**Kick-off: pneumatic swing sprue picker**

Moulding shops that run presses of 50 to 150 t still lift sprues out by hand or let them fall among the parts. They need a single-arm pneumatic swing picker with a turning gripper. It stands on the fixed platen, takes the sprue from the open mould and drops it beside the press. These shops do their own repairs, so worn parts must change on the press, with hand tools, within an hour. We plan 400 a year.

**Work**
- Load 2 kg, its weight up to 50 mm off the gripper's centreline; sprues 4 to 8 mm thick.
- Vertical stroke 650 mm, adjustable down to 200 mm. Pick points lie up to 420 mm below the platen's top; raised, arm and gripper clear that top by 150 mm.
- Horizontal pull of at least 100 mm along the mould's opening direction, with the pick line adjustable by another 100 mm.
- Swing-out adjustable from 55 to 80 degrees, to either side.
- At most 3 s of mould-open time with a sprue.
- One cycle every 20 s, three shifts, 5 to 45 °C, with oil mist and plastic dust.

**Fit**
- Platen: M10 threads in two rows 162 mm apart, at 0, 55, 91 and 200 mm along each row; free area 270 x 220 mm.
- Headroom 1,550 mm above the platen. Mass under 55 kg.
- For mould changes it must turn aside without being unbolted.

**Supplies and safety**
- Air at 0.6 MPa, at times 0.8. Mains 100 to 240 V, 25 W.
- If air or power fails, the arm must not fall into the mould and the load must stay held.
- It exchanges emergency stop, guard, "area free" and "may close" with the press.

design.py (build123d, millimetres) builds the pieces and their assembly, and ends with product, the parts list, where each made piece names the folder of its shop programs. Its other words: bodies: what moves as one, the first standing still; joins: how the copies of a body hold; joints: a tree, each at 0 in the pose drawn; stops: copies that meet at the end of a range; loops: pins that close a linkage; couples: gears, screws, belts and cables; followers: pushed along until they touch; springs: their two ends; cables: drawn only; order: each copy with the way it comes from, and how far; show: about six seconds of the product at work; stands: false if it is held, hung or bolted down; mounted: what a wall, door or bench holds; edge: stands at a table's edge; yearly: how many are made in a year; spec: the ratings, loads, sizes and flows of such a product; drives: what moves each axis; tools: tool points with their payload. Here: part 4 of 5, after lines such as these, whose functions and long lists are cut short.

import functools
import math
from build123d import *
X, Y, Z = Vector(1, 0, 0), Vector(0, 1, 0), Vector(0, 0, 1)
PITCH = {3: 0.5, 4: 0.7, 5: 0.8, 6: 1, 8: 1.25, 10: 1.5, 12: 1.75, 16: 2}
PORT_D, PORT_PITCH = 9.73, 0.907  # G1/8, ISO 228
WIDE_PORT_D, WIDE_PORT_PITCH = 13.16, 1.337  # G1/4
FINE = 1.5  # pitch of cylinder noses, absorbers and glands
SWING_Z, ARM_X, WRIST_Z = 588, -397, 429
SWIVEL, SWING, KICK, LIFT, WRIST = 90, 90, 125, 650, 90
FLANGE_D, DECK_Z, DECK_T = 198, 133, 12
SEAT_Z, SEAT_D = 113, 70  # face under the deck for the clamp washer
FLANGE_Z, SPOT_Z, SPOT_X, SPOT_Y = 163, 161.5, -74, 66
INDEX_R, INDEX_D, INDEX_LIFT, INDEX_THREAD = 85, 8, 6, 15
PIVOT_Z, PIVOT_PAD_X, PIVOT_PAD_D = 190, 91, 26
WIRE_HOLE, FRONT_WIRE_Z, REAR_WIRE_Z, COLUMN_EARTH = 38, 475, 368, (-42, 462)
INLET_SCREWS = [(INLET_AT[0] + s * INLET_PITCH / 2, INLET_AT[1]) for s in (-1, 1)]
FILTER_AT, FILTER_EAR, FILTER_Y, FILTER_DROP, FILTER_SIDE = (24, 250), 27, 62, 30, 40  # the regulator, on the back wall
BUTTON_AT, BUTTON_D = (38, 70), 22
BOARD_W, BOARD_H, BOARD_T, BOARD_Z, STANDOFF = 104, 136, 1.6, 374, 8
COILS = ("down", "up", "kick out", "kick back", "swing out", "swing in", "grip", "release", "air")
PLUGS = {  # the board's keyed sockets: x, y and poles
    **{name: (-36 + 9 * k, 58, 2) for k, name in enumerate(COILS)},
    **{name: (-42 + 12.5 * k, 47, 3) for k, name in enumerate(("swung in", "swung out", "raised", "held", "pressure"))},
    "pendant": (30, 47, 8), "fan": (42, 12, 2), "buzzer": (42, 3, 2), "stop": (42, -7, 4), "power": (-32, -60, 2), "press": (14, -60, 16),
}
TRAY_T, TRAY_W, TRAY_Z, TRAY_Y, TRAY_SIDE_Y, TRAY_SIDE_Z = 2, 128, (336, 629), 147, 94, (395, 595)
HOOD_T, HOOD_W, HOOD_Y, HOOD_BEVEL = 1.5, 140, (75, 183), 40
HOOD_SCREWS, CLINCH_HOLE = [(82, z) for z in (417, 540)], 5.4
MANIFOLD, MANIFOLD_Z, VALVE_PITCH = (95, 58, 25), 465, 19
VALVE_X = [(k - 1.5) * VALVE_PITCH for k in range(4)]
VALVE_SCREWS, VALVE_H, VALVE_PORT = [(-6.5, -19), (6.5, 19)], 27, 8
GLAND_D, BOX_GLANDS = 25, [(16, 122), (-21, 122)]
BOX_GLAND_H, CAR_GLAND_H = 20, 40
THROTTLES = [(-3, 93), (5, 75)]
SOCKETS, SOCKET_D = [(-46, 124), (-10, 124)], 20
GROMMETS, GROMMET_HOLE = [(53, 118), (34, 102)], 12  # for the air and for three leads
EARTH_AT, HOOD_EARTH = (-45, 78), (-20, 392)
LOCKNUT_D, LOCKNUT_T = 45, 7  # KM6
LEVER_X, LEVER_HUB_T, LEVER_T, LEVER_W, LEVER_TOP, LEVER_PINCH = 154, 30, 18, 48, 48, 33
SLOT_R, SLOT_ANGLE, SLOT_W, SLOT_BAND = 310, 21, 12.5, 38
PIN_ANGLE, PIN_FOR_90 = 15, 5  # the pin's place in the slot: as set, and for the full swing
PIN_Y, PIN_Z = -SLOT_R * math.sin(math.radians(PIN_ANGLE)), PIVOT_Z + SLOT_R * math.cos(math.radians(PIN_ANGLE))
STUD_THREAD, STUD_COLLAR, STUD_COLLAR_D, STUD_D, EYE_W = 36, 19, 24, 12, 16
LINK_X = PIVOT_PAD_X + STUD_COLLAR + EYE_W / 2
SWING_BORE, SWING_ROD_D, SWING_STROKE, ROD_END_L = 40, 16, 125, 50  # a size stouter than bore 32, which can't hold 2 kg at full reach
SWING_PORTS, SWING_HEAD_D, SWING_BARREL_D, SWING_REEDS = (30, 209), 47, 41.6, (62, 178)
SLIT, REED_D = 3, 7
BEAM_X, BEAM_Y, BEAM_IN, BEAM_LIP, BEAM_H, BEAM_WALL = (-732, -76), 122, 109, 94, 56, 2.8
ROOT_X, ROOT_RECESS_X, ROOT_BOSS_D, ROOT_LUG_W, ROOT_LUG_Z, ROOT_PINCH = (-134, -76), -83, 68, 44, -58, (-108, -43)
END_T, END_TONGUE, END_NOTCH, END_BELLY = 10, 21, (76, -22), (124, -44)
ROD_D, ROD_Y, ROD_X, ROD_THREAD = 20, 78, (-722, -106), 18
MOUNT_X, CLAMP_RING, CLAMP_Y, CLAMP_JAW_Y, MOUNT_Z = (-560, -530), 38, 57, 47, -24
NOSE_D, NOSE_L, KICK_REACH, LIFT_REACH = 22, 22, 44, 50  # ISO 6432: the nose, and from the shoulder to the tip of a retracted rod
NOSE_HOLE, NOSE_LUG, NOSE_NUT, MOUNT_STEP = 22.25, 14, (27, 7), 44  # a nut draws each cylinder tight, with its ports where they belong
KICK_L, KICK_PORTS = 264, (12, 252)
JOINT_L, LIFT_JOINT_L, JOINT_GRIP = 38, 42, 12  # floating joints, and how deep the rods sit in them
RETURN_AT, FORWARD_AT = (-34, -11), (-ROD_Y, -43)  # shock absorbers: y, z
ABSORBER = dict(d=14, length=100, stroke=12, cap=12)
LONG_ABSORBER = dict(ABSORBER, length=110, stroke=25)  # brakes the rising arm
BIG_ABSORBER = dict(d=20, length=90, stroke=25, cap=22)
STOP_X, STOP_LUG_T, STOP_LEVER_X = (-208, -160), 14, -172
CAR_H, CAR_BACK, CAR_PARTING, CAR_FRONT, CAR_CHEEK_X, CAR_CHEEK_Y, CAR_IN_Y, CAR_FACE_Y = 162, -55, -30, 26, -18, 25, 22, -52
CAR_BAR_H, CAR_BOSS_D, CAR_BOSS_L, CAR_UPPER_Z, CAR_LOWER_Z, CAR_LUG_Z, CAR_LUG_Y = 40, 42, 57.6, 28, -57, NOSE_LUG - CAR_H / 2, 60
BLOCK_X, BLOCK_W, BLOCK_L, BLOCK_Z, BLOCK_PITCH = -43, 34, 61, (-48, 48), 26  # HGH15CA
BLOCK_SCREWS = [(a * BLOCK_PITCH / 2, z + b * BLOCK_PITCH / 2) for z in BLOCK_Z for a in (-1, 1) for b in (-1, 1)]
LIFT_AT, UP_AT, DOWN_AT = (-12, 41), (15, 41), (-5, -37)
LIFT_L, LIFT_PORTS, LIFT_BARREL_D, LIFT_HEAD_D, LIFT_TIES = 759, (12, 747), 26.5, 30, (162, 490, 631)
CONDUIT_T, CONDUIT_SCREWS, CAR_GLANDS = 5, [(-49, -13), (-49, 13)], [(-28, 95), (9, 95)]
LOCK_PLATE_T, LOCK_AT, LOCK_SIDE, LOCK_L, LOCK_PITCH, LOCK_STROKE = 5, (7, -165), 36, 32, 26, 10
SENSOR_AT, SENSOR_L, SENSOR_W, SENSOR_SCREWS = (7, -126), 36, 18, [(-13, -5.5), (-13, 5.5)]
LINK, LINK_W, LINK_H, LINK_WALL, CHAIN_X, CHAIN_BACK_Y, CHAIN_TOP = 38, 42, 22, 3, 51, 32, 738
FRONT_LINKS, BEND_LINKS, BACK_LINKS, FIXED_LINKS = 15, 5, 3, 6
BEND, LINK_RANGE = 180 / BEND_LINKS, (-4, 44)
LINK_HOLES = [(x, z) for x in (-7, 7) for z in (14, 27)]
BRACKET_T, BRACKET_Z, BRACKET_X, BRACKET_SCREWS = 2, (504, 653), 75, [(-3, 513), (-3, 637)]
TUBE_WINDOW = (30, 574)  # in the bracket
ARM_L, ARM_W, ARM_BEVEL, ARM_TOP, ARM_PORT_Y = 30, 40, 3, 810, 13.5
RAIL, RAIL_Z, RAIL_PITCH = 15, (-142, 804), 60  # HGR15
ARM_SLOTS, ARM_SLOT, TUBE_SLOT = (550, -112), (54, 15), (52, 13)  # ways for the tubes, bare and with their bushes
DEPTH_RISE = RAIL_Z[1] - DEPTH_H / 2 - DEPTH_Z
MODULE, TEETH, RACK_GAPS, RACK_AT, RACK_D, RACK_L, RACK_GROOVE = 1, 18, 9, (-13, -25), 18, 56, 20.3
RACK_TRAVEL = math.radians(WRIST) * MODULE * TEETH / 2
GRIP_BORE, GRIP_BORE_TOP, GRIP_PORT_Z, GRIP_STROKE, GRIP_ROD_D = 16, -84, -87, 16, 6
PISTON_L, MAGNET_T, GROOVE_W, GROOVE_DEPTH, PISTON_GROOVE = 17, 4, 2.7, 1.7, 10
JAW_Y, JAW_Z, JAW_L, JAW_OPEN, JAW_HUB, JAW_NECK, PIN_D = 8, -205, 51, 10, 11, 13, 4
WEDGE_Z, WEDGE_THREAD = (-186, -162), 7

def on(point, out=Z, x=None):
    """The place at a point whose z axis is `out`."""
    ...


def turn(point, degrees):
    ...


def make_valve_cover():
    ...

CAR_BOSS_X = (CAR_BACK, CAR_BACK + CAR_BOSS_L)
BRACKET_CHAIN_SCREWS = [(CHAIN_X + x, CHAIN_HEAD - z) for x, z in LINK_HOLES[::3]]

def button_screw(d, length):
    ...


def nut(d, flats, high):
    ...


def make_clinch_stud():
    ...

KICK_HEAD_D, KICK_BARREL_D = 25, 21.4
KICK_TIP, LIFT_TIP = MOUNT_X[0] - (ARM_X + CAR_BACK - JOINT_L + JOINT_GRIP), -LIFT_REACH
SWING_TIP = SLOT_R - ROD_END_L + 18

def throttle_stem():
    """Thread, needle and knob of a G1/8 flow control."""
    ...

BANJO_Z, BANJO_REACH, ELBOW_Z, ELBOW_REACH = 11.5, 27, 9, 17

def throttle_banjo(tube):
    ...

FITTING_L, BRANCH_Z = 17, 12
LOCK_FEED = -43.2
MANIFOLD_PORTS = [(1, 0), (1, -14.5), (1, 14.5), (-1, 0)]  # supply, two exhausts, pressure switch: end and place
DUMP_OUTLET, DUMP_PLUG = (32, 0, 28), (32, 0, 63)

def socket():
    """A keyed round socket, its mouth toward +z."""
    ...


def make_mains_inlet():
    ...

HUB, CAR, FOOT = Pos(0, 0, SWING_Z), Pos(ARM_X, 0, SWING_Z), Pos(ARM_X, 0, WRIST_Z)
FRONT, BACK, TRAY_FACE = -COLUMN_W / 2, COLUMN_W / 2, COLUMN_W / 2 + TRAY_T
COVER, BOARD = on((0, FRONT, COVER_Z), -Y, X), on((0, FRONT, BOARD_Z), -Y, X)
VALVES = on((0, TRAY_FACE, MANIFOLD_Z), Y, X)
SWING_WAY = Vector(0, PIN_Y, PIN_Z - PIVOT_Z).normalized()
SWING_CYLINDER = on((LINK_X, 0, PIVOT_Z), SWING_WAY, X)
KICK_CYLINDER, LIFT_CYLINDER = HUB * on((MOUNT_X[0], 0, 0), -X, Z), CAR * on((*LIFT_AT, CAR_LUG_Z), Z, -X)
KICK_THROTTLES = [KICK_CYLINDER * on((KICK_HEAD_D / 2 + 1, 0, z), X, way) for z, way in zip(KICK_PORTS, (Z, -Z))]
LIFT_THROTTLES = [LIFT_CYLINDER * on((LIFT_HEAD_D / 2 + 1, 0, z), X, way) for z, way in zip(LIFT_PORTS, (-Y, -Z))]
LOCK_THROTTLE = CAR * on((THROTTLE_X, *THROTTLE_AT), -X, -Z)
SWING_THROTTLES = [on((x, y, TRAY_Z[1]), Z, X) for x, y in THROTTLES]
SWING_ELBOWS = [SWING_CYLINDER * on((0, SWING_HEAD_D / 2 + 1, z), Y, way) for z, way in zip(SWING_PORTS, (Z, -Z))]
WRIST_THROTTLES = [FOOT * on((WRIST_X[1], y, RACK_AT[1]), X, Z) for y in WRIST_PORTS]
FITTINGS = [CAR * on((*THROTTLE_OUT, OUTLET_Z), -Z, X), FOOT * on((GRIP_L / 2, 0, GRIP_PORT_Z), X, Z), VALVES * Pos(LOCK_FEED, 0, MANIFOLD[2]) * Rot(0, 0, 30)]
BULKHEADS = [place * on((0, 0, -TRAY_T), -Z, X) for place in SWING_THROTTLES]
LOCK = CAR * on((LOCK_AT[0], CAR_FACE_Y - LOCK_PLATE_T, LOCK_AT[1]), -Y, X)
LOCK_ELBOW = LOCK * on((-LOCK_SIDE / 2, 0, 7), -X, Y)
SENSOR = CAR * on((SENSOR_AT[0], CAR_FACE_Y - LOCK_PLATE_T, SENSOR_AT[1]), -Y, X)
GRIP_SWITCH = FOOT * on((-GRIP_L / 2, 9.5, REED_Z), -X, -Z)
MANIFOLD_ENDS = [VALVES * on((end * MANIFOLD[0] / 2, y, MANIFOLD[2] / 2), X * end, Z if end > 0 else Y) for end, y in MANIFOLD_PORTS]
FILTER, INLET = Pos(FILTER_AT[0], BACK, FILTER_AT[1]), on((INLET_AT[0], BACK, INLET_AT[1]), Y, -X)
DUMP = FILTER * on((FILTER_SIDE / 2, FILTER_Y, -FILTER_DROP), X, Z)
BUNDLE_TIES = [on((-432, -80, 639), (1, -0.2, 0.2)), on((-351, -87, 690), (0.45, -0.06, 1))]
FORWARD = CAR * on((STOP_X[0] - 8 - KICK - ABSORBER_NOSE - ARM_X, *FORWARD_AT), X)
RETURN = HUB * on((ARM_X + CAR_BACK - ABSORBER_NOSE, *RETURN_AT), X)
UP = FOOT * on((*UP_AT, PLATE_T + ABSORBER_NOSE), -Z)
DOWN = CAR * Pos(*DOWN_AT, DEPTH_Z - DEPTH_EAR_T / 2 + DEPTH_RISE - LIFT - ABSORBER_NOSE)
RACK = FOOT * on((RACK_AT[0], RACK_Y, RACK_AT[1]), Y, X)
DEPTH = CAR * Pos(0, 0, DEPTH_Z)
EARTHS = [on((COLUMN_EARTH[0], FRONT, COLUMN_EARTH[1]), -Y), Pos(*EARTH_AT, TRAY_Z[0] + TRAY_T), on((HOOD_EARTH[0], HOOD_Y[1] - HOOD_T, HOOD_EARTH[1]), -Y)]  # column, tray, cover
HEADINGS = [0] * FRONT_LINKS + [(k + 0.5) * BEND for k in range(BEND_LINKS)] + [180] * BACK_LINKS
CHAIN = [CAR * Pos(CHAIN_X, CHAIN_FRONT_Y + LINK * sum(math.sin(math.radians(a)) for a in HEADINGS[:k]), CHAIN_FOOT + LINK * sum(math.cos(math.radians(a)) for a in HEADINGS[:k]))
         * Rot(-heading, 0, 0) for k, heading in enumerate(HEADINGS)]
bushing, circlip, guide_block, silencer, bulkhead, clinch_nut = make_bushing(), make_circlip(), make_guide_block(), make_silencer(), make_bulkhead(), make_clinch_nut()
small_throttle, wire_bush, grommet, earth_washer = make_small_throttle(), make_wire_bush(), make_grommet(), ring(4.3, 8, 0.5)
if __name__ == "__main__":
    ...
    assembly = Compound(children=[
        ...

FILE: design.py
        *[on((x, y, TRAY_Z[1] - TRAY_T), -Z, Y) * nut(GLAND_D, 31, 6) for x, y in BOX_GLANDS],  # Box gland nut
        *[place * throttle_stem() for place in SWING_THROTTLES],  # Swing throttle
        *[place * throttle_banjo(6) for place in SWING_THROTTLES],  # Swing banjo
        *[place * bulkhead for place in BULKHEADS],  # Bulkhead
        on((*SOCKETS[0], TRAY_Z[0]), -Z) * socket(),  # Press socket-1
        on((*SOCKETS[1], TRAY_Z[0]), -Z) * socket(),  # Pendant socket-1
        *[Pos(x, y, TRAY_Z[0] + TRAY_T) * nut(SOCKET_D, 24, 4) for x, y in SOCKETS],  # Socket nut
        INLET * make_mains_inlet(),  # Mains inlet-1
        *[on((x, BACK + 3, z), Y) * button_screw(3, 10) for x, z in INLET_SCREWS],  # Inlet screw
        *[Pos(x, y, TRAY_Z[0]) * grommet for x, y in GROMMETS],  # Grommet
        on((*EARTH_AT, TRAY_Z[0]), -Z) * button_screw(4, 12),  # Earth stud-1
        *[on((way * (HOOD_W / 2 - HOOD_T - TRAY_T), y, z), -X * way) * clinch_nut for way in (-1, 1) for y, z in HOOD_SCREWS],  # Tray nut
        Pos(0, 0, 0) * make_valve_cover(),  # Valve cover-1
        EARTHS[2] * Pos(0, 0, -HOOD_T) * make_clinch_stud(),  # Cover stud-1
        *[on((way * HOOD_W / 2, y, z), X * way) * button_screw(4, 6) for way in (-1, 1) for y, z in HOOD_SCREWS],  # Valve cover screw
    ])


# ---------------------------------------------------------------- product

WHITE, BLACK, PLATED, ANODISED = "#f2f2f0 paint", "blackened steel", "nickel", "aluminium"
ALLOY, CAST_ALLOY, SHEET, C45 = "aluminium 6061-T6", "aluminium A356", "steel DC01", "steel C45"
PLATE, TOUGH = "structural steel S355", "alloy steel 42CrMo4"


def thread(male, d, start, way, length, pitch=None):
    end = Vector(start) + way * length
    return {"male": male, "d": d, "pitch": pitch or PITCH[d], "from": list(start), "to": list(end)}


def unit(name, finish, grams, *threads, material=None, **more):
    return {"bought": name, "finish": finish, "grams": grams, **({"threads": list(threads)} if threads else {}), **({"material": material} if material else {}), **more}


def port(at, way, length, male=False):
    return thread(male, PORT_D, at, way, length, PORT_PITCH)


def fine_nut(d, high, finish, grams):
    return unit(f"lock nut M{d}x1.5", finish, grams, thread(False, d, (0, 0, 0), Z, high, FINE))


def cylinder_threads(head, ports):
    return [thread(True, NOSE_D, (0, 0, 0), -Z, NOSE_L, FINE), *[port((head / 2 + 1, 0, z), -X, 7.5) for z in ports]]


def flow_control(role, tube, meters="out"):
    name = f"meter-{meters} flow control G1/8 for {tube} mm tube"
    return {f"{role} throttle": unit(name, PLATED, 18, port((0, 0, 0), -Z, 7, True)), f"{role} banjo": unit(name, "black plastic", 5)}


def shock_absorber(role, joules, d, length, stroke, cap):
    name = f"hydraulic shock absorber M{d}x1.5 with end stop, stroke {stroke}, {joules} J"
    return {f"{role} absorber": unit(name, BLACK, round(d * d * length / 260), thread(True, d, (0, 0, 0), -Z, length, FINE)), f"{role} plunger": unit(name, "black plastic", round(d * d / 20))}


def push_in(d, tube):
    return unit(f"push-in elbow {'M5' if d == 5 else 'G1/8'} for {tube} mm tube", "black plastic", 2 * tube, thread(True, 5, (0, 0, 0), -Z, 4) if d == 5 else port((0, 0, 0), -Z, 7, True))


MADE = {
    "Pedestal": ("cast iron", WHITE), "Swivel ring": ("mild steel S235", BLACK), "Swivel pin": (C45, BLACK), "Clamp washer": (C45, BLACK),
    "Column": (CAST_ALLOY, WHITE), "Hatch": ("stainless steel 304", "stainless steel"), "Bearing cover": (ALLOY, WHITE), "Control cover": ("ABS V0", "#f2f2f0 plastic"),
    "Board": ("FR4", "green plastic"), "Valve tray": (SHEET, WHITE), "Valve cover": (SHEET, WHITE),
    "Swing shaft": (C45, "steel"), "Bearing spacer": ("mild steel S235", "steel"), "Lever sleeve": ("mild steel S235", BLACK), "Swing lever": (CAST_ALLOY, WHITE), "Pivot stud": (TOUGH, BLACK),
    "Root block": (ALLOY, WHITE), "End plate": (ALLOY, WHITE), "Beam": ("aluminium 6063-T6", WHITE), "Guide rod": (C45, "chrome"),
    "Cylinder mount": (ALLOY, ANODISED), "Rear stop": (ALLOY, ANODISED),
    "Carriage": (CAST_ALLOY, WHITE), "Conduit plate": (PLATE, WHITE), "Lock plate": (PLATE, WHITE), "Chain support": (PLATE, WHITE), "Chain channel": (SHEET, WHITE),
    "Arm": ("aluminium 6063-T6", "#e6e6e2 paint"), "Chain bracket": (SHEET, WHITE), "Depth stop": ("aluminium 7075-T6", ANODISED), "Foot plate": (ALLOY, "#3a3a3c paint"),
    "Wrist body": (ALLOY, ANODISED), "Wrist cap": ("aluminium 5052-H32", ANODISED), "Rack piston": (C45, PLATED), "Pinion shaft": (TOUGH, "steel"),
    "Gripper clamp": (ALLOY, ANODISED), "Gripper barrel": (ALLOY, ANODISED), "Gripper piston": ("stainless steel 303", "stainless steel"), "Jaw housing": (ALLOY, ANODISED),
    "Wedge": (TOUGH, BLACK), "Jaw": (C45, PLATED), "Gripper spring": ("spring steel", "steel"), "Jaw spring": ("spring steel", "steel"), "Sensor flag": (SHEET, "zinc steel"),
}
MADE_THREADS = {
    "Column": [thread(False, 12, (PIVOT_PAD_X, 0, PIVOT_Z), -X, 30)],
    "Cylinder mount": [thread(False, ABSORBER["d"], (MOUNT_X[0], *RETURN_AT), X, MOUNT_X[1] - MOUNT_X[0], FINE)],
    "Carriage": [thread(False, ABSORBER["d"], (CAR_BOSS_X[1], *FORWARD_AT), -X, CAR_BOSS_X[1] - CAR_PARTING, FINE), thread(False, ABSORBER["d"], (*UP_AT, -CAR_H / 2), Z, CAR_H / 2 + CAR_LUG_Z, FINE),
                 thread(False, BIG_ABSORBER["d"], (*DOWN_AT, CAR_H / 2), -Z, CAR_H / 2 - CAR_UPPER_Z, FINE)],
    "Pivot stud": [thread(True, 12, (0, 0, -4), -Z, STUD_THREAD - 4)],
    "Gripper piston": [thread(True, 5, (0, 0, WEDGE_Z[1] - WEDGE_THREAD), Z, WEDGE_THREAD - 1.5)],
    "Wedge": [thread(False, 5, (0, 0, WEDGE_Z[1]), -Z, WEDGE_THREAD + 1.5)],
}
# Threads that have no lock nut or lock washer are set with medium thread locker, the plugs with thread sealant.
BLACK_SCREWS = {
    "Swivel pin screw": "M6x16", "Flange screw": "M12x30", "Bearing cover screw": "M5x14", "Lever screw": "M8x35", "Eye screw": "M8x12", "Root screw": "M10x35",
    "Inner rod screw": "M8x30", "Outer rod screw": "M8x25", "Beam screw": "M5x14", "Striker": "M8x12", "Block screw": "M4x12", "Conduit plate screw": "M5x14",
    "Lock cylinder screw": "M4x30", "Sensor screw": "M3x20", "Rail screw": "M4x16", "Depth stop screw": "M6x30", "Foot plate screw": "M5x20", "Wrist screw": "M4x16",
    "Gripper pinch screw": "M4x20", "Barrel screw": "M3x25", "Housing screw": "M3x16", "Buzzer screw": "M3x8", "Manifold screw": "M4x35", "Valve screw": "M3x32",
}

BUTTON_SCREWS = {
    "Hatch screw": "M3x8", "Lock plate screw": "M5x12", "Support screw": "M5x12", "Channel screw": "M4x8", "Lower chain screw": "M4x6", "Upper chain screw": "M4x6",
    "Bracket screw": "M4x6", "Flag screw": "M4x10", "Wrist cap screw": "M4x12", "Grip switch screw": "M3x8", "Board screw": "M3x6", "Supply screw": "M3x8", "Cover screw": "M5x10",
    "Tray screw": "M5x10", "Filter screw": "M5x10", "Earth stud": "M4x12", "Earth screw": "M4x8", "Valve cover screw": "M4x6", "Inlet screw": "M3x10", "Grease plug": "M4x4",
}
STANDARD = {
    "Swivel stop": "ISO2338 8x14", "Lock screw": "ISO4017 M16x45", "Eye washer": "ISO7089 M8", "Slot washer": "ISO7089 M12", "Slot nut": "ISO7040 M12",
    "Swing rod nut": "ISO4035 M12x1.25", "Lift rod nut": "ISO4035 M10x1.25", "Kick rod nut": "ISO4035 M8", "Channel nut": "CLINCH M4", "Tray nut": "CLINCH M4", "Cover stud": "STUD M4x10",
    "Wrist bearing inner": "BEARING 6801", "Wrist bearing outer": "BEARING 6801", "Rack seal": "ORING 14x2", "Cap seal": "ORING 19x1.5", "Piston seal": "ORING 12x2",
    "Gripper set screw": "ISO4026 M5x10", "Passage plug": "ISO4026 M8x6", "Jaw pin": "ISO2338 4x30", "Buzzer nut": "ISO4032 M3", "Earth nut": "ISO4032 M4",
    "Column dowel": "ISO2338 8x20", "Wrist dowel": "ISO2338 4x12",
}
SWING_UNIT, KICK_UNIT = "air cylinder 40 x 125 with cushions, magnet and bushed rear eye, 0.8 MPa", "air cylinder ISO 6432 20 x 175, nose M22x1.5, 0.8 MPa"
LIFT_UNIT, LOCK_UNIT = "air cylinder ISO 6432 25 x 650, nose M22x1.5, 0.8 MPa", "lock cylinder 20 x 10, extended by a spring of 70 to 85 N, with pull knob"
INDEX_UNIT, DRAG_CHAIN = "spring index plunger M12x1.5 with pull ring", "drag chain 15 x 30, pitch 38, closed outside, brass inserts in its ends"
UNITS = {
    "Flange washer": unit("spring washer DIN 127 M12", BLACK, 4),
    "Index plunger": unit(INDEX_UNIT, PLATED, 18, thread(True, 12, (0, 0, 0), -Z, INDEX_THREAD, FINE)), "Index pin": unit(INDEX_UNIT, PLATED, 24),
    "Front bearing inner": unit("ball bearing 6207-2RS", "steel", 95), "Front bearing outer": unit("ball bearing 6207-2RS", "steel", 195),
    "Rear bearing inner": unit("ball bearing 6206-2RS", "steel", 65), "Rear bearing outer": unit("ball bearing 6206-2RS", "steel", 135),
    "Shaft nut": unit("self-locking bearing nut KM6, M30x1.5", BLACK, 43, thread(False, 30, (0, 0, 0), Z, LOCKNUT_T, FINE)),
    "Shaft seal": unit("lip seal 50 x 80 x 8, NBR", "black rubber", 30, material="rubber NBR"),
    "Root key": unit("key DIN 6885 A 10 x 8 x 36", "steel", 21), "Lever key": unit("key DIN 6885 A 8 x 7 x 22", "steel", 9),
    "Swing cylinder": unit(SWING_UNIT, "stainless steel", 560, *[port((0, SWING_HEAD_D / 2 + 1, z), -Y, 10) for z in SWING_PORTS]),
    "Swing rod": unit(SWING_UNIT, "chrome", 380, thread(True, 12, (0, 0, SWING_TIP), -Z, 26, 1.25)),
    "Rod end": unit("rod end PHS12, M12x1.25", PLATED, 107, thread(False, 12, (0, 0, -ROD_END_L), Z, 24, 1.25)),
    "Swing elbow": push_in(PORT_D, 6), "Swing switch": unit("reed switch 24 V 50 mA, for a round barrel", "black plastic", 6),
    "Clamp lever": unit("clamp lever M8 x 36", "black paint", 85, thread(True, 8, (0, 0, 0), -Z, 36)),
    "Kick cylinder": unit(KICK_UNIT, "stainless steel", 190, *cylinder_threads(KICK_HEAD_D, KICK_PORTS)),
    "Kick rod": unit(KICK_UNIT, "chrome", 135, thread(True, 8, (0, 0, KICK_TIP), Z, 22)),
    "Floating joint": unit("floating joint M8", PLATED, 55, thread(True, 8, (0, 0, 0), -Z, 11), thread(False, 8, (0, 0, JOINT_L), -Z, JOINT_GRIP + 2)),
    "Lift floating joint": unit("floating joint M10x1.25", PLATED, 70, thread(True, 10, (0, 0, 0), -Z, 11, 1.25), thread(False, 10, (0, 0, LIFT_JOINT_L), -Z, JOINT_GRIP + 2, 1.25)),
    **{f"{role} nose nut": fine_nut(NOSE_D, NOSE_NUT[1], PLATED, 14) for role in ("Kick", "Lift")},
    **flow_control("Kick", 6), **flow_control("Lift", 8), **flow_control("Lock", 6, "in"),
    # The swing's controls have their thread toward the valve: this kind throttles from tube to thread, and so brakes the cylinder's exhaust.
    **flow_control("Swing", 6, "in"),
    **{f"{role} tie": unit("cable tie 4.8", "black plastic", 1, material="PA6") for role in ("Kick", "Lift", "Bundle")},
    "Switch tie": unit("stainless steel cable tie 4.8", "stainless steel", 3, material="stainless steel 304"),
    **shock_absorber("Return", 15, **ABSORBER), **shock_absorber("Forward", 15, **ABSORBER), **shock_absorber("Up", 28, **LONG_ABSORBER), **shock_absorber("Down", 40, **BIG_ABSORBER),
    **{f"{role} absorber nut": fine_nut(14, 6, BLACK, 7) for role in ("Return", "Forward", "Up")}, "Down absorber nut": fine_nut(20, 8, BLACK, 17),
    "Ball bushing": unit("linear ball bushing LM20LUU", "steel", 180), "Circlip": unit("circlip DIN 471 32 x 1.5", BLACK, 4, material="spring steel", flexible=True),
    "Guide block": unit("ball guide block HGH15CA", "steel", 180, *[thread(False, 4, (BLOCK_X, y, z - BLOCK_Z[0]), X, 5.5) for y, z in BLOCK_SCREWS[:4]]),
    "Rail": unit("profile rail HGR15, 946 long", "steel", 1370),
    "Lift cylinder": unit(LIFT_UNIT, "stainless steel", 520, *cylinder_threads(LIFT_HEAD_D, LIFT_PORTS)),
    "Lift rod": unit(LIFT_UNIT, "chrome", 530, thread(True, 10, (0, 0, LIFT_TIP), Z, 22, 1.25)),
    **{f"{role} gland": unit(f"conduit gland M25x1.5, {high} high", "black plastic", high // 2, thread(True, GLAND_D, (0, 0, 0), -Z, 11, FINE), material="PA6")
       for role, high in (("Carriage", CAR_GLAND_H), ("Box", BOX_GLAND_H))},
    **{f"{role} gland nut": fine_nut(GLAND_D, 6, "black plastic", 3) for role in ("Carriage", "Box")},
    "Fitting": unit("push-in fitting M5 for 6 mm tube", PLATED, 5, thread(True, 5, (0, 0, 0), -Z, 4)),
    "Lock cylinder": unit(LOCK_UNIT, ANODISED, 85, thread(False, 5, (-LOCK_SIDE / 2, 0, 7), X, 6)), "Lock pin": unit(LOCK_UNIT, "black plastic", 45),
    "Lock elbow": {**push_in(5, 6), "finish": PLATED}, "Supply elbow": push_in(PORT_D, 8),
    "Wrist throttle": unit("meter-out flow control M5 for 6 mm tube", "black plastic", 9, thread(True, 5, (0, 0, 0), -Z, 4)),
    "Arm sensor": unit("inductive proximity switch 18 x 18 x 36, 24 V 10 mA, range 5", "#e8901c plastic", 20),
    "Chain end": unit(DRAG_CHAIN, "black plastic", 16, *[thread(False, 4, (x, way * LINK_H / 2, z), -Y * way, LINK_WALL + 2) for x, z in LINK_HOLES for way in (-1, 1)], material="PA6-GF30"),
    "Chain link": unit(DRAG_CHAIN, "black plastic", 15, material="PA6-GF30"),
    "Arm cap": unit("ribbed end cap for a 30 x 40 profile", "black plastic", 5, material="PA6"),
    "Earth washer": unit("toothed washer DIN 6798 A 4.3", "zinc steel", 0.2), "Wire bush": unit("ribbed cable bush 33 x 38", "black plastic", 4, material="PA6"),
    "Grip switch": unit("reed switch 24 V 50 mA, with a slotted tab", "black plastic", 5), "Piston magnet": unit("ring magnet 15 x 6.1 x 4", PLATED, 4),
    "Standoff": unit("hexagon spacer M3 x 8", "brass", 2, thread(True, 3, (0, 0, 0), -Z, 6), thread(False, 3, (0, 0, STANDOFF), -Z, 6)),
    "Power supply": unit("switching power supply 100-240 V to 24 V 1.1 A 25 W", ANODISED, 200),
    "Rocker switch": unit("rocker switch, two poles, 250 V 16 A", "black plastic", 14),
    "Stop button": unit("latching stop button 22 mm, two normally closed contacts, 24 V 3 A", "#c81e28 plastic", 25, thread(True, BUTTON_D, (0, 0, 0), -Z, 14, 1)),
    "Button nut": unit("panel nut M22x1", "black plastic", 2, thread(False, BUTTON_D, (0, 0, 0), Z, 5, 1)),
    "Fan": unit("fan 60 x 10, 24 V 1.5 W", "black plastic", 28), "Buzzer": unit("buzzer 24 V 15 mA", "black plastic", 10),
    "Fan screw": unit("thread-forming screw for plastics 3 x 16", "zinc steel", 1, thread(True, 3, (0, 0, 0), -Z, 16, -1.3)),
    "Filter mat": unit("flame-retardant foam filter mat, 6 thick, cut 63 round", "black plastic", 0.5), "Mat guard": unit("plastic fan guard 60, hole pitch 50", "black plastic", 4),
    "Guard screw": unit("thread-forming screw for plastics 3 x 8", "zinc steel", 0.6, thread(True, 3, (0, 0, 0), -Z, 8, -1.3)),
    "Grommet": unit("grommet 8 x 12 for 2 mm sheet", "black rubber", 1, material="rubber EPDM"),
    **{f"{role} bush": unit("ribbed oblong edge bush 54 x 15", "black plastic", 1, material="PA6") for role in ("Slot", "Window")},
    "Manifold": unit("valve manifold, four stations, G1/8", ANODISED, 300, thread(False, 5, (LOCK_FEED, 0, MANIFOLD[2]), -Z, 6),
                     *[thread(False, 3, (x + u, v, MANIFOLD[2]), -Z, 6) for x in VALVE_X for u, v in VALVE_SCREWS],
                     *[port((end * MANIFOLD[0] / 2, y, MANIFOLD[2] / 2), -X * end, 8) for end, y in MANIFOLD_PORTS]),
    **{f"{role} valve": unit(f"5/3 solenoid valve, closed centre, two coils, 24 V 2.5 W, 0.8 MPa, {outlets} for {tube} mm tube", ANODISED, 190) for role, outlets, tube in (
        ("Lift", "two outlets", 8), ("Kick", "two outlets", 6), ("Swing", "two outlets", 6), ("Grip", "one outlet plugged, one", 6))},
    "Dump valve": unit("soft-start and dump valve 3/2, normally closed, G1/4, with silencer, 24 V 2.5 W, 1 MPa", ANODISED, 210, thread(True, WIDE_PORT_D, (0, 0, 0), -Z, 9, WIDE_PORT_PITCH)),
    "Silencer": unit("sintered silencer G1/8", "brass", 7, port((0, 0, 0), -Z, 6, True)),
    "Pressure switch": unit("pressure switch 0.4 MPa, G1/8, 24 V 50 mA", "black plastic", 40, port((0, 0, 0), -Z, 5, True)),
    "Filter regulator": unit("filter regulator G1/4 with gauge and bracket, 1 MPa", "#50545a paint", 280,
                             thread(False, WIDE_PORT_D, (FILTER_SIDE / 2, FILTER_Y, -FILTER_DROP), -X, 11, WIDE_PORT_PITCH)),
    "Bulkhead": unit("push-in tee, female G1/8, for 6 mm tube", PLATED, 16, port((0, 0, 0), Z, 6)),
    "Press socket": unit("keyed panel socket M20, 16 pins, 60 V 3 A", PLATED, 30, thread(True, SOCKET_D, (0, 0, 0), -Z, 10, 1)),
    "Pendant socket": unit("keyed panel socket M20, 8 pins, 60 V 3 A", PLATED, 30, thread(True, SOCKET_D, (0, 0, 0), -Z, 10, 1)),
    "Socket nut": unit("panel nut M20x1", PLATED, 4, thread(False, SOCKET_D, (0, 0, 0), Z, 4, 1)),
    "Mains inlet": unit("mains inlet IEC C14 with screw flange and fuse T1A, 250 V", "black plastic", 18),
}
PIECES = {
    **{name: {"folder": name.lower().replace(" ", "_"), "material": material, "finish": finish} for name, (material, finish) in MADE.items()},
    **{name: {"bought": f"ISO4762 {size}", "finish": BLACK} for name, size in BLACK_SCREWS.items()},
    **{name: {"bought": f"ISO7380 {size}", "finish": PLATED if name in ("Cover screw", "Hatch screw") else BLACK} for name, size in BUTTON_SCREWS.items()},
    **{name: {"bought": size} for name, size in STANDARD.items()},
    **UNITS,
}
for piece_name, planned in MADE_THREADS.items():
    PIECES[piece_name]["threads"] = planned


def copies(*kinds):
    """A name is its first copy; (name, n) its first n; (name, first, last) those between."""
    spans = [(kind, 1, 1) if isinstance(kind, str) else (kind[0], 1, kind[1]) if len(kind) == 2 else kind for kind in kinds]
    return [f"{name}-{k}" for name, first, last in spans for k in range(first, last + 1)]


LINKS = ["Chain end-1", *copies(("Chain link", len(CHAIN) - 2)), "Chain end-2"]
FREE_LINKS = range(FIXED_LINKS, len(CHAIN) - BACK_LINKS + 1)
LINK_BODY = ["carriage"] * FIXED_LINKS + [f"link {k}" for k in FREE_LINKS[:-1]] + ["chain end"] * BACK_LINKS
VALVE_NAMES = ["Lift valve", "Kick valve", "Swing valve", "Grip valve"]
BODIES = {
    "pedestal": copies("Pedestal"),
    "column": copies("Swivel ring", "Swivel pin", "Clamp washer", ("Swivel pin screw", 3), "Swivel stop", "Column dowel", "Column", ("Flange washer", 4), ("Flange screw", 4), "Index plunger", "Hatch", ("Hatch screw", 2),
                     "Front bearing outer", "Rear bearing outer", "Bearing cover", ("Bearing cover screw", 4), "Shaft seal", "Pivot stud", "Eye washer", "Eye screw",
                     ("Standoff", 4), "Board", ("Board screw", 4), "Power supply", ("Supply screw", 2), "Control cover", ("Cover screw", 4), "Rocker switch", "Stop button", "Button nut",
                     "Fan", ("Fan screw", 4), ("Filter mat", 2), "Mat guard", ("Guard screw", 4), "Buzzer", ("Buzzer screw", 2), ("Buzzer nut", 2), "Valve tray", ("Tray screw", 4), "Manifold", ("Manifold screw", 4),
                     *VALVE_NAMES, ("Valve screw", 8), "Supply elbow", ("Silencer", 2), "Pressure switch", ("Fitting", 3, 3), "Filter regulator", ("Filter screw", 2), "Dump valve", ("Box gland", 2),
                     ("Box gland nut", 2), ("Swing throttle", 2), ("Swing banjo", 2), ("Bulkhead", 2), "Press socket", "Pendant socket", ("Socket nut", 2), "Mains inlet", ("Inlet screw", 2),
                     ("Grommet", 2), "Earth stud", ("Earth nut", 2), ("Earth washer", 3), "Earth screw", ("Wire bush", 2), ("Tray nut", 4), "Valve cover", "Cover stud", ("Valve cover screw", 4)),
    "base lock": copies("Lock screw"),
    "index pin": copies("Index pin"),
    "frame": copies("Swing shaft", "Front bearing inner", "Bearing spacer", "Rear bearing inner", "Shaft nut", "Lever sleeve", "Lever key", "Swing lever", "Lever screw", "Root key", "Root block",
                    "Root screw", ("Guide rod", 2), ("Inner rod screw", 2), "End plate", ("Outer rod screw", 2), ("Beam", 2), ("Beam screw", 12)),
    "rear stop": copies("Rear stop", "Striker", "Clamp lever"),
    "mount": copies("Cylinder mount", ("Clamp lever", 2, 3), "Kick cylinder", "Kick nose nut", ("Kick throttle", 2), ("Kick banjo", 2), "Kick tie", "Return absorber", "Return absorber nut"),
    "swing pin": copies(("Pivot stud", 2, 2), ("Eye washer", 2, 2), ("Eye screw", 2, 2), "Slot washer", "Slot nut"),
    "swing barrel": copies("Swing cylinder", ("Swing elbow", 2), ("Swing switch", 2), ("Switch tie", 2)),
    "swing rod": copies("Swing rod", "Swing rod nut", "Rod end"),
    "carriage": copies("Carriage", ("Ball bushing", 2), ("Circlip", 4), ("Guide block", 2), ("Block screw", 8), "Floating joint", "Kick rod", "Kick rod nut", "Forward absorber",
                       "Forward absorber nut", "Up absorber", "Up absorber nut", "Down absorber", "Down absorber nut", "Lift cylinder", "Lift nose nut", ("Lift throttle", 2), ("Lift banjo", 2), ("Lift tie", 3),
                       "Conduit plate", ("Conduit plate screw", 2), ("Carriage gland", 2), ("Carriage gland nut", 2), "Passage plug", "Lock throttle", "Lock banjo", "Fitting", "Lock plate",
                       ("Lock plate screw", 2), "Lock cylinder", ("Lock cylinder screw", 4), "Lock elbow", "Arm sensor", ("Sensor screw", 2), "Chain support", ("Support screw", 2),
                       "Chain channel", ("Channel nut", 2), ("Channel screw", 2), ("Lower chain screw", 4), ("Bundle tie", 2)) + LINKS[:FIXED_LINKS],
    "lock pin": copies("Lock pin"),
    "arm": copies("Arm", "Arm cap", ("Slot bush", 2), "Rail", ("Rail screw", 16), "Chain bracket", "Window bush", ("Bracket screw", 2), "Foot plate", ("Foot plate screw", 2), "Sensor flag",
                  ("Flag screw", 2), "Lift rod", "Lift rod nut", "Lift floating joint", "Wrist body", ("Wrist screw", 4), ("Wrist dowel", 2), "Grease plug", ("Wrist bearing outer", 2), "Cap seal",
                  "Wrist cap", ("Wrist cap screw", 4), ("Wrist throttle", 2)),
    "depth stop": copies("Depth stop", ("Depth stop screw", 2)),
    "rack": copies("Rack piston", ("Rack seal", 2)),
    "gripper": copies("Pinion shaft", ("Wrist bearing inner", 2), "Gripper clamp", "Gripper pinch screw", "Gripper set screw", ("Barrel screw", 2), "Gripper barrel", ("Fitting", 2, 2), "Grip switch",
                      "Grip switch screw", "Gripper spring", "Jaw housing", ("Housing screw", 2), ("Jaw pin", 2)),
    "grip piston": copies("Gripper piston", "Piston seal", "Piston magnet", "Wedge"),
    "rear jaw": ["Jaw-1", "Jaw spring-1"], "front jaw": ["Jaw-2"],
    **{f"{role.lower()} plunger": copies(f"{role} plunger") for role in ("Return", "Forward", "Up", "Down")},
    **{LINK_BODY[k]: [LINKS[k]] for k in FREE_LINKS[:-1]},
    "chain end": LINKS[-BACK_LINKS:] + copies(("Upper chain screw", 2)),
}
JOINS = [
    ["Swivel stop-1", "Swivel ring-1", "press"], ["Column dowel-1", "Swivel ring-1", "press"], ["Shaft seal-1", "Bearing cover-1", "press"], ["Arm cap-1", "Arm-1", "press"],
    *[[f"{end} bearing inner-1", "Swing shaft-1", "press"] for end in ("Front", "Rear")], *[[f"{end} bearing outer-1", "Column-1", "press"] for end in ("Front", "Rear")],
    *[[f"Wrist bearing inner-{k}", "Pinion shaft-1", "press"] for k in (1, 2)], ["Wrist bearing outer-1", "Wrist body-1", "press"], *[[f"Wrist dowel-{k}", "Wrist body-1", "press"] for k in (1, 2)],
    ["Swing lever-1", "Swing shaft-1", "clamp"], ["Root block-1", "Swing shaft-1", "clamp"], ["Gripper clamp-1", "Pinion shaft-1", "clamp"],
    *[[f"Switch tie-{k}", held, "tie"] for k in (1, 2) for held in ("Swing cylinder-1", f"Swing switch-{k}")],
    # A banjo comes on its stem, and swivels there on two O-rings
    *[[f"{role} banjo-{k}", f"{role} throttle-{k}", "press"] for role in ("Lift", "Kick", "Swing") for k in (1, 2)], ["Lock banjo-1", "Lock throttle-1", "press"],
    *[[a, b, "snap"] for k, (a, b) in enumerate(zip(LINKS, LINKS[1:])) if LINK_BODY[k] == LINK_BODY[k + 1]],
    ["Kick tie-1", "Kick cylinder-1", "tie"], *[[f"Lift tie-{k}", "Lift cylinder-1", "tie"] for k in (1, 2, 3)],
    *[[f"Circlip-{k + 1}", f"Ball bushing-{k % 2 + 1}", "snap"] for k in range(4)],
    *[[f"Channel nut-{k}", "Chain channel-1", "press"] for k in (1, 2)], *[[f"Tray nut-{k + 1}", "Valve tray-1", "press"] for k in range(4)], ["Cover stud-1", "Valve cover-1", "press"],
    *[[f"Jaw pin-{k}", "Jaw housing-1", "press"] for k in (1, 2)], ["Piston magnet-1", "Gripper piston-1", "glue"],
    ["Rocker switch-1", "Control cover-1", "snap"], *[[f"Grommet-{k}", "Valve tray-1", "snap"] for k in (1, 2)],
    *[[f"Slot bush-{k}", "Arm-1", "press"] for k in (1, 2)], ["Window bush-1", "Chain bracket-1", "press"], *[[f"Wire bush-{k}", "Column-1", "press"] for k in (1, 2)],
]


def at(place, x=0, y=0, z=0):
    return [round(c, 3) for c in (place * Pos(x, y, z)).position]


def joint(name, kind, parent, child, place, axis, travel, **more):
    return {"name": name, "type": kind, "on": parent, "moves": child, "at": at(place), "axis": list(axis), "range": list(travel), **more}


MOUNT_OUT = BEAM_X[0] + END_TONGUE - (RETURN.position.X - ABSORBER["length"])  # the return absorber's tail meets the end plate
JOINTS = [
    joint("swivel", "hinge", "pedestal", "column", Pos(0, 0, DECK_Z), Z, (0, SWIVEL), after={"base lock": 90, "index": INDEX_LIFT}, holds_by=["Clamp washer-1", "Pedestal-1"]),
    joint("base lock", "screw", "column", "base lock", Pos(0, 0, SEAT_Z), -Z, (0, 180), pitch=PITCH[16]),
    joint("index", "slide", "column", "index pin", Pos(-INDEX_R, 0, SPOT_Z), Z, (0, INDEX_LIFT)),
    # One setting of the pin gives 47 to 90 degrees to one side, and the other half of the slot the other side; the range holds both, with the pin between them
    joint("swing", "hinge", "column", "frame", HUB, -X, (-SWING, SWING), after={"swing setting": PIN_ANGLE}),
    joint("swing setting", "hinge", "frame", "swing pin", Pos(LEVER_X, 0, PIVOT_Z), -X, (PIN_ANGLE - SLOT_ANGLE, PIN_ANGLE + SLOT_ANGLE), holds_by=["Slot washer-1", "Swing lever-1"]),
    joint("swing barrel", "hinge", "column", "swing barrel", SWING_CYLINDER, -X, (-10, 40)),
    joint("swing rod", "slide", "swing barrel", "swing rod", SWING_CYLINDER * Pos(0, 0, 200), SWING_WAY, (0, SWING_STROKE)),
    joint("kick setting", "slide", "frame", "mount", HUB * Pos(MOUNT_X[1], -ROD_Y, 0), X, (MOUNT_OUT, KICK), holds_by=["Cylinder mount-1", "Guide rod-1"]),
    joint("stop setting", "slide", "frame", "rear stop", HUB * Pos(STOP_X[1], -ROD_Y, 0), X, (-KICK, ROOT_X[0] - STOP_X[1]), holds_by=["Rear stop-1", "Guide rod-1"]),
    joint("kick", "slide", "mount", "carriage", CAR, X, (0, KICK)),  # the carriage runs on the frame's rods, from wherever the mount is set
    joint("lock", "slide", "carriage", "lock pin", LOCK, -Y, (0, LOCK_STROKE)),
    joint("lift", "slide", "carriage", "arm", CAR * Pos(-ARM_L / 2 - RAIL / 2, 0, 0), -Z, (0, LIFT), after={"depth stop": DEPTH_RISE, "lock": LOCK_STROKE}),
    joint("depth stop", "slide", "arm", "depth stop", DEPTH * Pos(-ARM_L / 2 - RAIL / 2, 0, 0), Z, (0, DEPTH_RISE), holds_by=["Depth stop-1", "Rail-1"], comes_out=True),
    joint("wrist", "hinge", "arm", "gripper", FOOT * Pos(0, 0, RACK_AT[1]), -Z, (0, WRIST)),
    joint("rack", "slide", "arm", "rack", RACK, Y, (0, RACK_TRAVEL)),
    joint("grip", "slide", "gripper", "grip piston", FOOT * Pos(0, 0, GRIP_BORE_TOP - PISTON_GROOVE), -Z, (0, GRIP_STROKE)),
    joint("rear jaw", "hinge", "gripper", "rear jaw", FOOT * Pos(0, JAW_Y, JAW_Z), -X, (0, JAW_OPEN)),
    joint("front jaw", "hinge", "gripper", "front jaw", FOOT * Pos(0, -JAW_Y, JAW_Z), X, (0, JAW_OPEN)),
    joint("return plunger", "slide", "mount", "return plunger", RETURN, X, (0, ABSORBER["stroke"])),
    joint("forward plunger", "slide", "carriage", "forward plunger", FORWARD, X, (-ABSORBER["stroke"], 0)),
    joint("up plunger", "slide", "carriage", "up plunger", UP, -Z, (0, LONG_ABSORBER["stroke"])),
    joint("down plunger", "slide", "carriage", "down plunger", DOWN, Z, (-BIG_ABSORBER["stroke"], 0)),
    *[joint(LINK_BODY[k], "hinge", LINK_BODY[k - 1], LINK_BODY[k], CHAIN[k], -X, [HEADINGS[k - 1] - HEADINGS[k] + a for a in LINK_RANGE], limp=True) for k in FREE_LINKS],
]
LOOPS = [
    {"between": ["swing rod", "swing pin"], "at": [LINK_X, PIN_Y, PIN_Z], "axis": list(X)},
    *[{"between": ["chain end", "arm"], "at": at(CAR, x, CHAIN_BACK_Y - (LINK_H + BRACKET_T) / 2, z), "axis": list(Y)} for x, z in BRACKET_CHAIN_SCREWS],
]

# ---------------------------------------------------------------- tubes and cables

TUBE, CORD, SHEATH, EARTH = "#1c6fd0 plastic", "black rubber", "grey rubber", "#7fb030 plastic"


def way_point(place, x=0, y=0, z=0, way=Z):
    """A point of a place, with the direction in which a tube passes it."""
    point = Vector(at(place, x, y, z))
    return point, Vector(at(place, *(Vector(x, y, z) + way))) - point


def path(*items):
    """Bodies by name, each followed by its points; a point without a direction takes that of the curve through its neighbours."""
    rows, body = [], None
    for item in items:
        if isinstance(item, str):
            body = item
        elif len(item) == 2:
            rows.append([body, Vector(item[0]), Vector(item[1]).normalized()])
        else:
            rows.append(list(item) if isinstance(item[0], str) else [body, Vector(item), None])
            body = rows[-1][0]
    chords = [after[1] - before[1] for before, after in zip(rows, rows[1:])]
    for row, a, b in zip(rows, chords[:1] + chords, chords + chords[-1:]):
        row[2] = row[2] or (a * (b.length / a.length) + b * (a.length / b.length)).normalized()
    return rows


def beside(rows, u, v, side=Y):
    """A path that runs beside another in a bundle."""
    moved = []
    for body, point, way in rows:
        side = (side - way * side.dot(way)).normalized()
        moved.append([body, point + side * v + side.cross(way) * u, way])
    return moved


def back(rows):
    return [[body, point, -way] for body, point, way in reversed(rows)]


def cable(d, finish, *items):
    return {"d": d, "finish": finish, "through": [[body, [round(c, 2) for c in point], [round(c, 3) for c in way]] for body, point, way in path(*items)]}


def into_banjo(place):
    return way_point(place, BANJO_REACH, 0, BANJO_Z, -X)


def into_elbow(place):
    return way_point(place, ELBOW_REACH, 0, ELBOW_Z, -X)


def out_of(mouth):
    return mouth[0], -mouth[1]


def from_valve(station, side):
    """Out of a valve's port and up in a quarter circle, the lower tube round the upper."""
    port_at, radius = way_point(VALVES, VALVE_X[station], side * VALVE_PORT, MANIFOLD[2] + VALVE_H + 14), 33 + 5 * side
    return ["column", port_at, (port_at[0] + (Y + Z) * radius, Z)]


def plug(name):
    return way_point(BOARD, *PLUGS[name][:2], STANDOFF + BOARD_T + 8)


def u_turn(first, second, way):
    """Half a circle that leaves one point along `way` and comes back to the other."""
    first, second = Vector(first), Vector(second)
    return [(first, way), ((first + second + way * (second - first).length) / 2, second - first), (second, -way)]


# The conduits bow toward the back: they are 830 and 750 long, and the outermost kick setting at full swing takes 770 and 710
BOWS = [[((-41, 287, 798), (-2, 7.5, 6)), ((-133, 349, 857), (-10, 0.5, 1)), "carriage", ((-376, 140, 809), (-6.5, -7, -3.5))],
        [((-38, 166, 729), (-1.5, 8, 6)), ((-123, 322, 844), (-9.5, 2, 2.5)), "carriage", ((-317, 167, 831), (-5.5, -8, -1.5))]]


def conduit(k):
    """From the valve box over the frame to the carriage."""
    (x, y), (u, v) = BOX_GLANDS[k], CAR_GLANDS[k]
    low, high = TRAY_Z[1], SWING_Z + CAR_H / 2 + CONDUIT_T
    return path("column", ((x, y, low - 11), Z), ((x, y, low + 12), Z), *BOWS[k], ((ARM_X + u, v, high + CAR_GLAND_H), -Z), ((ARM_X + u, v, high - 11), -Z))


CONDUITS = [conduit(k) for k in (0, 1)]
SMALL = [beside(CONDUITS[0], *turn((6.5, 0), 60 * k)) for k in range(6)]
LARGE = [beside(CONDUITS[1], u, v) for u, v in ((0, -4.3), (0, 4.3), (6.2, 0), (-6.2, 0))]
SASH = path("carriage", ((-440, 80, 630), (-1, -1, -0.5)), (-468, 42, 624), (-481, -8, 628), (-468, -60, 633), way_point(BUNDLE_TIES[0]), (-379, -84, 661), way_point(BUNDLE_TIES[1]),
            ((ARM_X + CHAIN_X, -89, 730), Z))
SERVICE_LOOP = path("carriage", ((-368, 62, 622), (0.3, -0.6, -1)), ((-358, 52, 560), -Z), (-362, 62, 492), (-392, 74, 462), (-428, 70, 474), (-466, 56, 500), "mount", (-504, 42, 523), (-545, 32, 532))


def down_the_arm(k):
    """Round the carriage, through the drag chain, and down inside the arm."""
    u, v, row = (-3.2, 3.2)[k % 2], (-3.2, 3.2)[k // 2], k - 1.5
    chain = [[LINK_BODY[n], *way_point(CHAIN[n], 6.6 * row, 0, LINK / 2)] for n in range(len(CHAIN))]
    upper, lower = (SWING_Z + z for z in ARM_SLOTS)
    return path(*beside(SASH, u, v, Z), *chain, "arm", ((ARM_X + TUBE_WINDOW[0], CHAIN_BACK_Y - LINK_H / 2 - 1, SWING_Z + TUBE_WINDOW[1] - 9 * row), (-0.45, -1, -1)),
                ((ARM_X + 13, 1, upper - 9 * row), (-1, -0.25, -0.9)), ((ARM_X + u, v, upper - 75), -Z), ((ARM_X + u, v, lower + 60), -Z), ((ARM_X + 13, v * 0.9, lower + 2 * u), (1, 0, -1.1)))


def through_column(k):
    """From the control cover through both walls into the valve box: sixteen thin leads round three thick ones."""
    u, v = turn((13.5, 0), 22.5 * k) if k < 16 else turn((5.2, 0), 120 * k - 90)
    return path("column", ((u, FRONT - 4, FRONT_WIRE_Z + v), Y), ((u, FRONT + 12, FRONT_WIRE_Z + v), Y), ((u, BACK - 12, REAR_WIRE_Z + v), Y), ((u, TRAY_FACE + 3, REAR_WIRE_Z + v), Y))


def from_board(name, k):
    """A lead from its plug on the board's upper edge to the back of the column."""
    (x, _, z), way = plug(name)[0], through_column(k)
    return ["column", plug(name), ((0.6 * x + 0.4 * way[0][1].X, -93, z + 16), Z), *way]


def from_inlet(x, k):
    """From a terminal of the mains inlet up the column into the control cover."""
    start = way_point(INLET, x, 0, -22, -Z)
    return ["column", start, ((start[0].X, 8, 232), Z), ((start[0].X, -4, 420), (0.1, -0.1, 1)), *back(through_column(k)[:2])]


def coil_lead(name, k, station, end=1):
    x, lane = VALVE_X[station], (-50, -54, 48, 44)[station]
    plug_at = (x, 122, MANIFOLD_Z + 64 * end)
    rise = [(0.7 * lane, 94, 380), ((lane, 104, 416), Z), *u_turn((lane, 104, plug_at[2]), plug_at, Z)] if end > 0 else [(plug_at, Z)]
    return cable(3.5, CORD, *from_board(name, k), *rise)


def out_below(name, k, angle):
    """From the board, out through the grommet in the valve box's floor."""
    u, v = turn((2, 0), angle)
    return [*from_board(name, k), *[((GROMMETS[1][0] + u, GROMMETS[1][1] + v, z), -Z) for z in (TRAY_Z[0] + 5, TRAY_Z[0] - 3)]]


def service_loop(name, d, down, up, *end):
    """A lead to the control cover, long enough to plug in with the cover 150 off."""
    return cable(d, CORD, "column", plug(name), *u_turn(down, up, -Z), *end)


def to_gland(tubes):
    """Up behind the valves to a place in a conduit."""
    x, y, _ = tubes[0][1]
    return [((x, y + 26, 560), (0, -0.25, 1)), *tubes]


# Supply: mains 100-240 V from the fused inlet (T1A) up the column, through the rocker switch to the 24 V 1.1 A supply; 5 V 90 mA from the board's step-down module.
# Earth goes from the inlet to the column's screw, and from there to the supply, the valve tray and its cover. The valve box holds only 24 V.
# The stop chain is the button, the pendant's stop, the press's emergency stop and its guard, in series. It cuts all nine coils (0.1 A each, five at a time) and four relays (9 mA each).
# Second contacts of button and pendant go out to the press's stop chain. "Area free" is wired to the raised and swung-out switches, and "may close" can't pull in without one of them.
# Each coil, the fan (63 mA) and the buzzer has a transistor output and a plug of its own; each of the five switches has an opto-coupled input.
# At a stop the four valves centre and shut their cylinders in, so every axis halts and the jaws keep hold. The dump valve vents the supply, and refills it slowly.
# The lock hangs on the vented side: its spring sets it at 0.3 MPa, and an arm that rises before it is drawn pushes it back with the foot plate's ramp.
CABLES = [
    *[cable(25, CORD, *rows[1:-1]) for rows in CONDUITS],
    cable(8, TUBE, "column", way_point(DUMP, *DUMP_OUTLET, X), ((*GROMMETS[0], TRAY_Z[0] + 1), Z), ((56.5, 118, 438), Z), into_elbow(MANIFOLD_ENDS[0])),
    # lift
    cable(8, TUBE, *from_valve(0, -1), *to_gland(LARGE[0]), "carriage", (-411, 72, 624), ((-426.5, 41, 668), Z),
          *[way_point(LIFT_CYLINDER, (LIFT_BARREL_D + 8) / 2 + 0.2, 0, z) for z in LIFT_TIES], into_banjo(LIFT_THROTTLES[1])),
    cable(8, TUBE, *from_valve(0, 1), *to_gland(LARGE[1]), "carriage", ((-372, 62, 618), (0.2, -0.6, -1)), ((-362, 56, 566), (0, 0.2, -1)), (-376, 84, 538),
          ((-410, 104, 534), -X), into_banjo(LIFT_THROTTLES[0])),
    # kick
    cable(6, TUBE, *from_valve(1, -1), *to_gland(LARGE[2]), *beside(SERVICE_LOOP, 3.2, 0), (-610, 24, 562), (-664, 13, 598),
          way_point(KICK_CYLINDER, (KICK_BARREL_D + 6) / 2 + 0.2, 0, 198), into_banjo(KICK_THROTTLES[1])),
    cable(6, TUBE, *from_valve(1, 1), *to_gland(LARGE[3]), *beside(SERVICE_LOOP, -3.2, 0), (-598, 32, 552), ((-626, 20, 590), (-0.1, -0.35, 1)), into_banjo(KICK_THROTTLES[0])),
    # swing, and the wrist that shares its valve
    *[cable(6, TUBE, *from_valve(2, side), (THROTTLES[k][0], 128, 560), way_point(BULKHEADS[k], z=BRANCH_Z + ELBOW_REACH, way=-Z)) for k, side in ((0, -1), (1, 1))],
    *[cable(6, TUBE, "column", out_of(into_banjo(SWING_THROTTLES[k])), ((58, THROTTLES[k][1], 640), X), ((88, THROTTLES[k][1], 606), -Z), ((90, THROTTLES[k][1] - 4, 440), (0.05, -0.1, -1)),
            *last, "swing barrel", into_elbow(SWING_ELBOWS[k])) for k, last in ((0, [(104, 52, 340)]), (1, [(98, 54, 366), ((110, 18, 346), (0.3, -1, 0))]))],
    *[cable(6, TUBE, "column", way_point(BULKHEADS[k], ELBOW_REACH, 0, BRANCH_Z, X), ((47 + 7 * k, 100 - 12 * k, 586), (0.3, 0.4, -1)), ((47 + 5 * k, 124, 562 - 6 * k), (-0.3, 1, -0.1)),
            ((29 + 5 * k, 142 + 6 * k, 580), (-0.4, 0, 1)), *SMALL[4 + k], *down_the_arm(2 * k), into_elbow(WRIST_THROTTLES[k])) for k in (0, 1)],
    # grip
    cable(6, TUBE, *from_valve(3, -1), *to_gland(SMALL[0]), *down_the_arm(1), (-361, -5, 446), ((-329, -6, 394), (0.25, 0, -1)), "gripper", (-337, -3, 358),
          way_point(FITTINGS[1], z=FITTING_L, way=-Z)),
    # anti-drop lock
    cable(6, TUBE, "column", way_point(FITTINGS[2], z=FITTING_L), ((-48, 166, 500), Z), *to_gland(SMALL[1]), *beside(SASH, 0, -9, Z)[:2], ((-481, -8, 610), (0, -1, -0.2)), ((-460, -32, 607), (1, -0.15, 0)),
          into_banjo(LOCK_THROTTLE)),
    cable(6, TUBE, "carriage", way_point(FITTINGS[0], z=FITTING_L), ((-421, -34, 566), (-0.2, -0.15, -1)), ((-432, -44, 528), (-0.05, -0.35, -1)), (-425, -61, 482), into_elbow(LOCK_ELBOW)),
    # coils and switches
    *[coil_lead(name, k, n // 2, (1, -1)[n % 2]) for n, (name, k) in enumerate(zip(COILS, (7, 8, 6, 9, 3, 2, 1, 13)))],
    cable(3, CORD, *out_below("air", 0, 0), way_point(DUMP, *DUMP_PLUG, -X)),

    *[cable(3, CORD, *out_below(name, k, 120 * way), (66, 82, 304 - low), (106, 58, high), "swing barrel",
            way_point(SWING_CYLINDER * Rot(0, 0, 45), SWING_BARREL_D / 2 + REED_D / 2, 0, z + 12 * way, -Z * way))
      for name, k, z, way, low, high in (("swung in", 14, SWING_REEDS[0], 1, 0, 304), ("swung out", 15, SWING_REEDS[1], -1, 6, 308))],
    cable(4, SHEATH, *from_board("raised", 5), (6, 112, 384), (19, 146, 430), *to_gland(SMALL[2]), *beside(SASH, 8, 0, Z)[:3], (-468, -46, 606), (-456, -50, 556), (-436, -64, 500), (-425, -68, 472),
          way_point(SENSOR, -SENSOR_L / 2, 0, 7, X)),
    cable(3.5, CORD, *from_board("held", 4), (14, 110, 386), (23, 142, 430), *to_gland(SMALL[3]), *down_the_arm(3), (-362, 6, 444), ((-350, 14, 392), -Z), "gripper", (-366, 30, 362), ((-403, 29, 364), (-1, -0.3, 0)),
          way_point(GRIP_SWITCH, -13, 7.5, 3, X)),
    cable(3, CORD, *from_board("pressure", 10), (-26, 86, 372), (-54, 86, 406), way_point(MANIFOLD_ENDS[3], 13, 0, 9, -X)),
    service_loop("fan", 3, (30, -90, 335), (26, -112, 335), ((2, -108.5, 426), Z)),
    service_loop("buzzer", 3, (51, -90, 345), (53, -110, 345), ((53, -108, 470), Z), ((42, -110, 496), (-0.7, 0, 1))),
    service_loop("stop", 3.5, (42, -90, 315), (42, -113, 315), ((38, -102, 448.5), Z)),
    # mains, 24 V, press and pendant
    cable(6, CORD, *from_inlet(-4, 16), *u_turn((0, -84, 500), (42, -86, 500), Z), ((20, -93, 479), -X), ((-15, -94, 499), (-1, -0.2, 0.8))),
    cable(5, CORD, "column", ((-27, -94, 501), (-0.3, 1, -0.3)), ((-46, -84, 478), -Z), ((-48, -96, 400), -Z), ((-44, -100, 290), -Z), ((-34, -96, 262), (0.6, 0.6, -1)), ((-20, -74, 252), (0.3, 1, 0))),
    cable(2.5, EARTH, *from_inlet(8, 11), (-16, -78, 452), (-36, -78, 452), way_point(EARTHS[0], z=2.7, way=-Z)),
    cable(2.5, EARTH, "column", way_point(EARTHS[1], z=10), (-52, 100, 372), (-50, 140, 384), (-30, 158, 390), way_point(EARTHS[2], z=8.5, way=-Z)),
    cable(2.5, EARTH, "column", way_point(EARTHS[1], z=10), (-32, 84, 358), (-12, 84, 354), *back(through_column(12)), (-14, -84, 457), (-34, -82, 459), way_point(EARTHS[0], z=2.7, way=-Z)),
    cable(2.5, EARTH, "column", way_point(EARTHS[0], z=2.7), ((-52, -80, 446), -Z), ((-53, -92, 400), -Z), ((-50, -96, 290), -Z), ((-38, -97, 256), (0.8, 0.4, -1)), ((-28, -74, 250), (0.1, 1, 0))),
    cable(4, CORD, "column", ((24, -74, 252), -Y), ((22, -96, 260), (-0.2, -0.6, 1)), (-18, -100, 296), out_of(plug("power"))),
    cable(7, CORD, "column", plug("press"), ((14, -101, 338), Z), ((16, -98, 430), Z), ((6, -92, 458), (-0.3, 0.5, 1)), *through_column(17), (-24, 100, 378), ((*SOCKETS[0], TRAY_Z[0] + 16), -Z)),
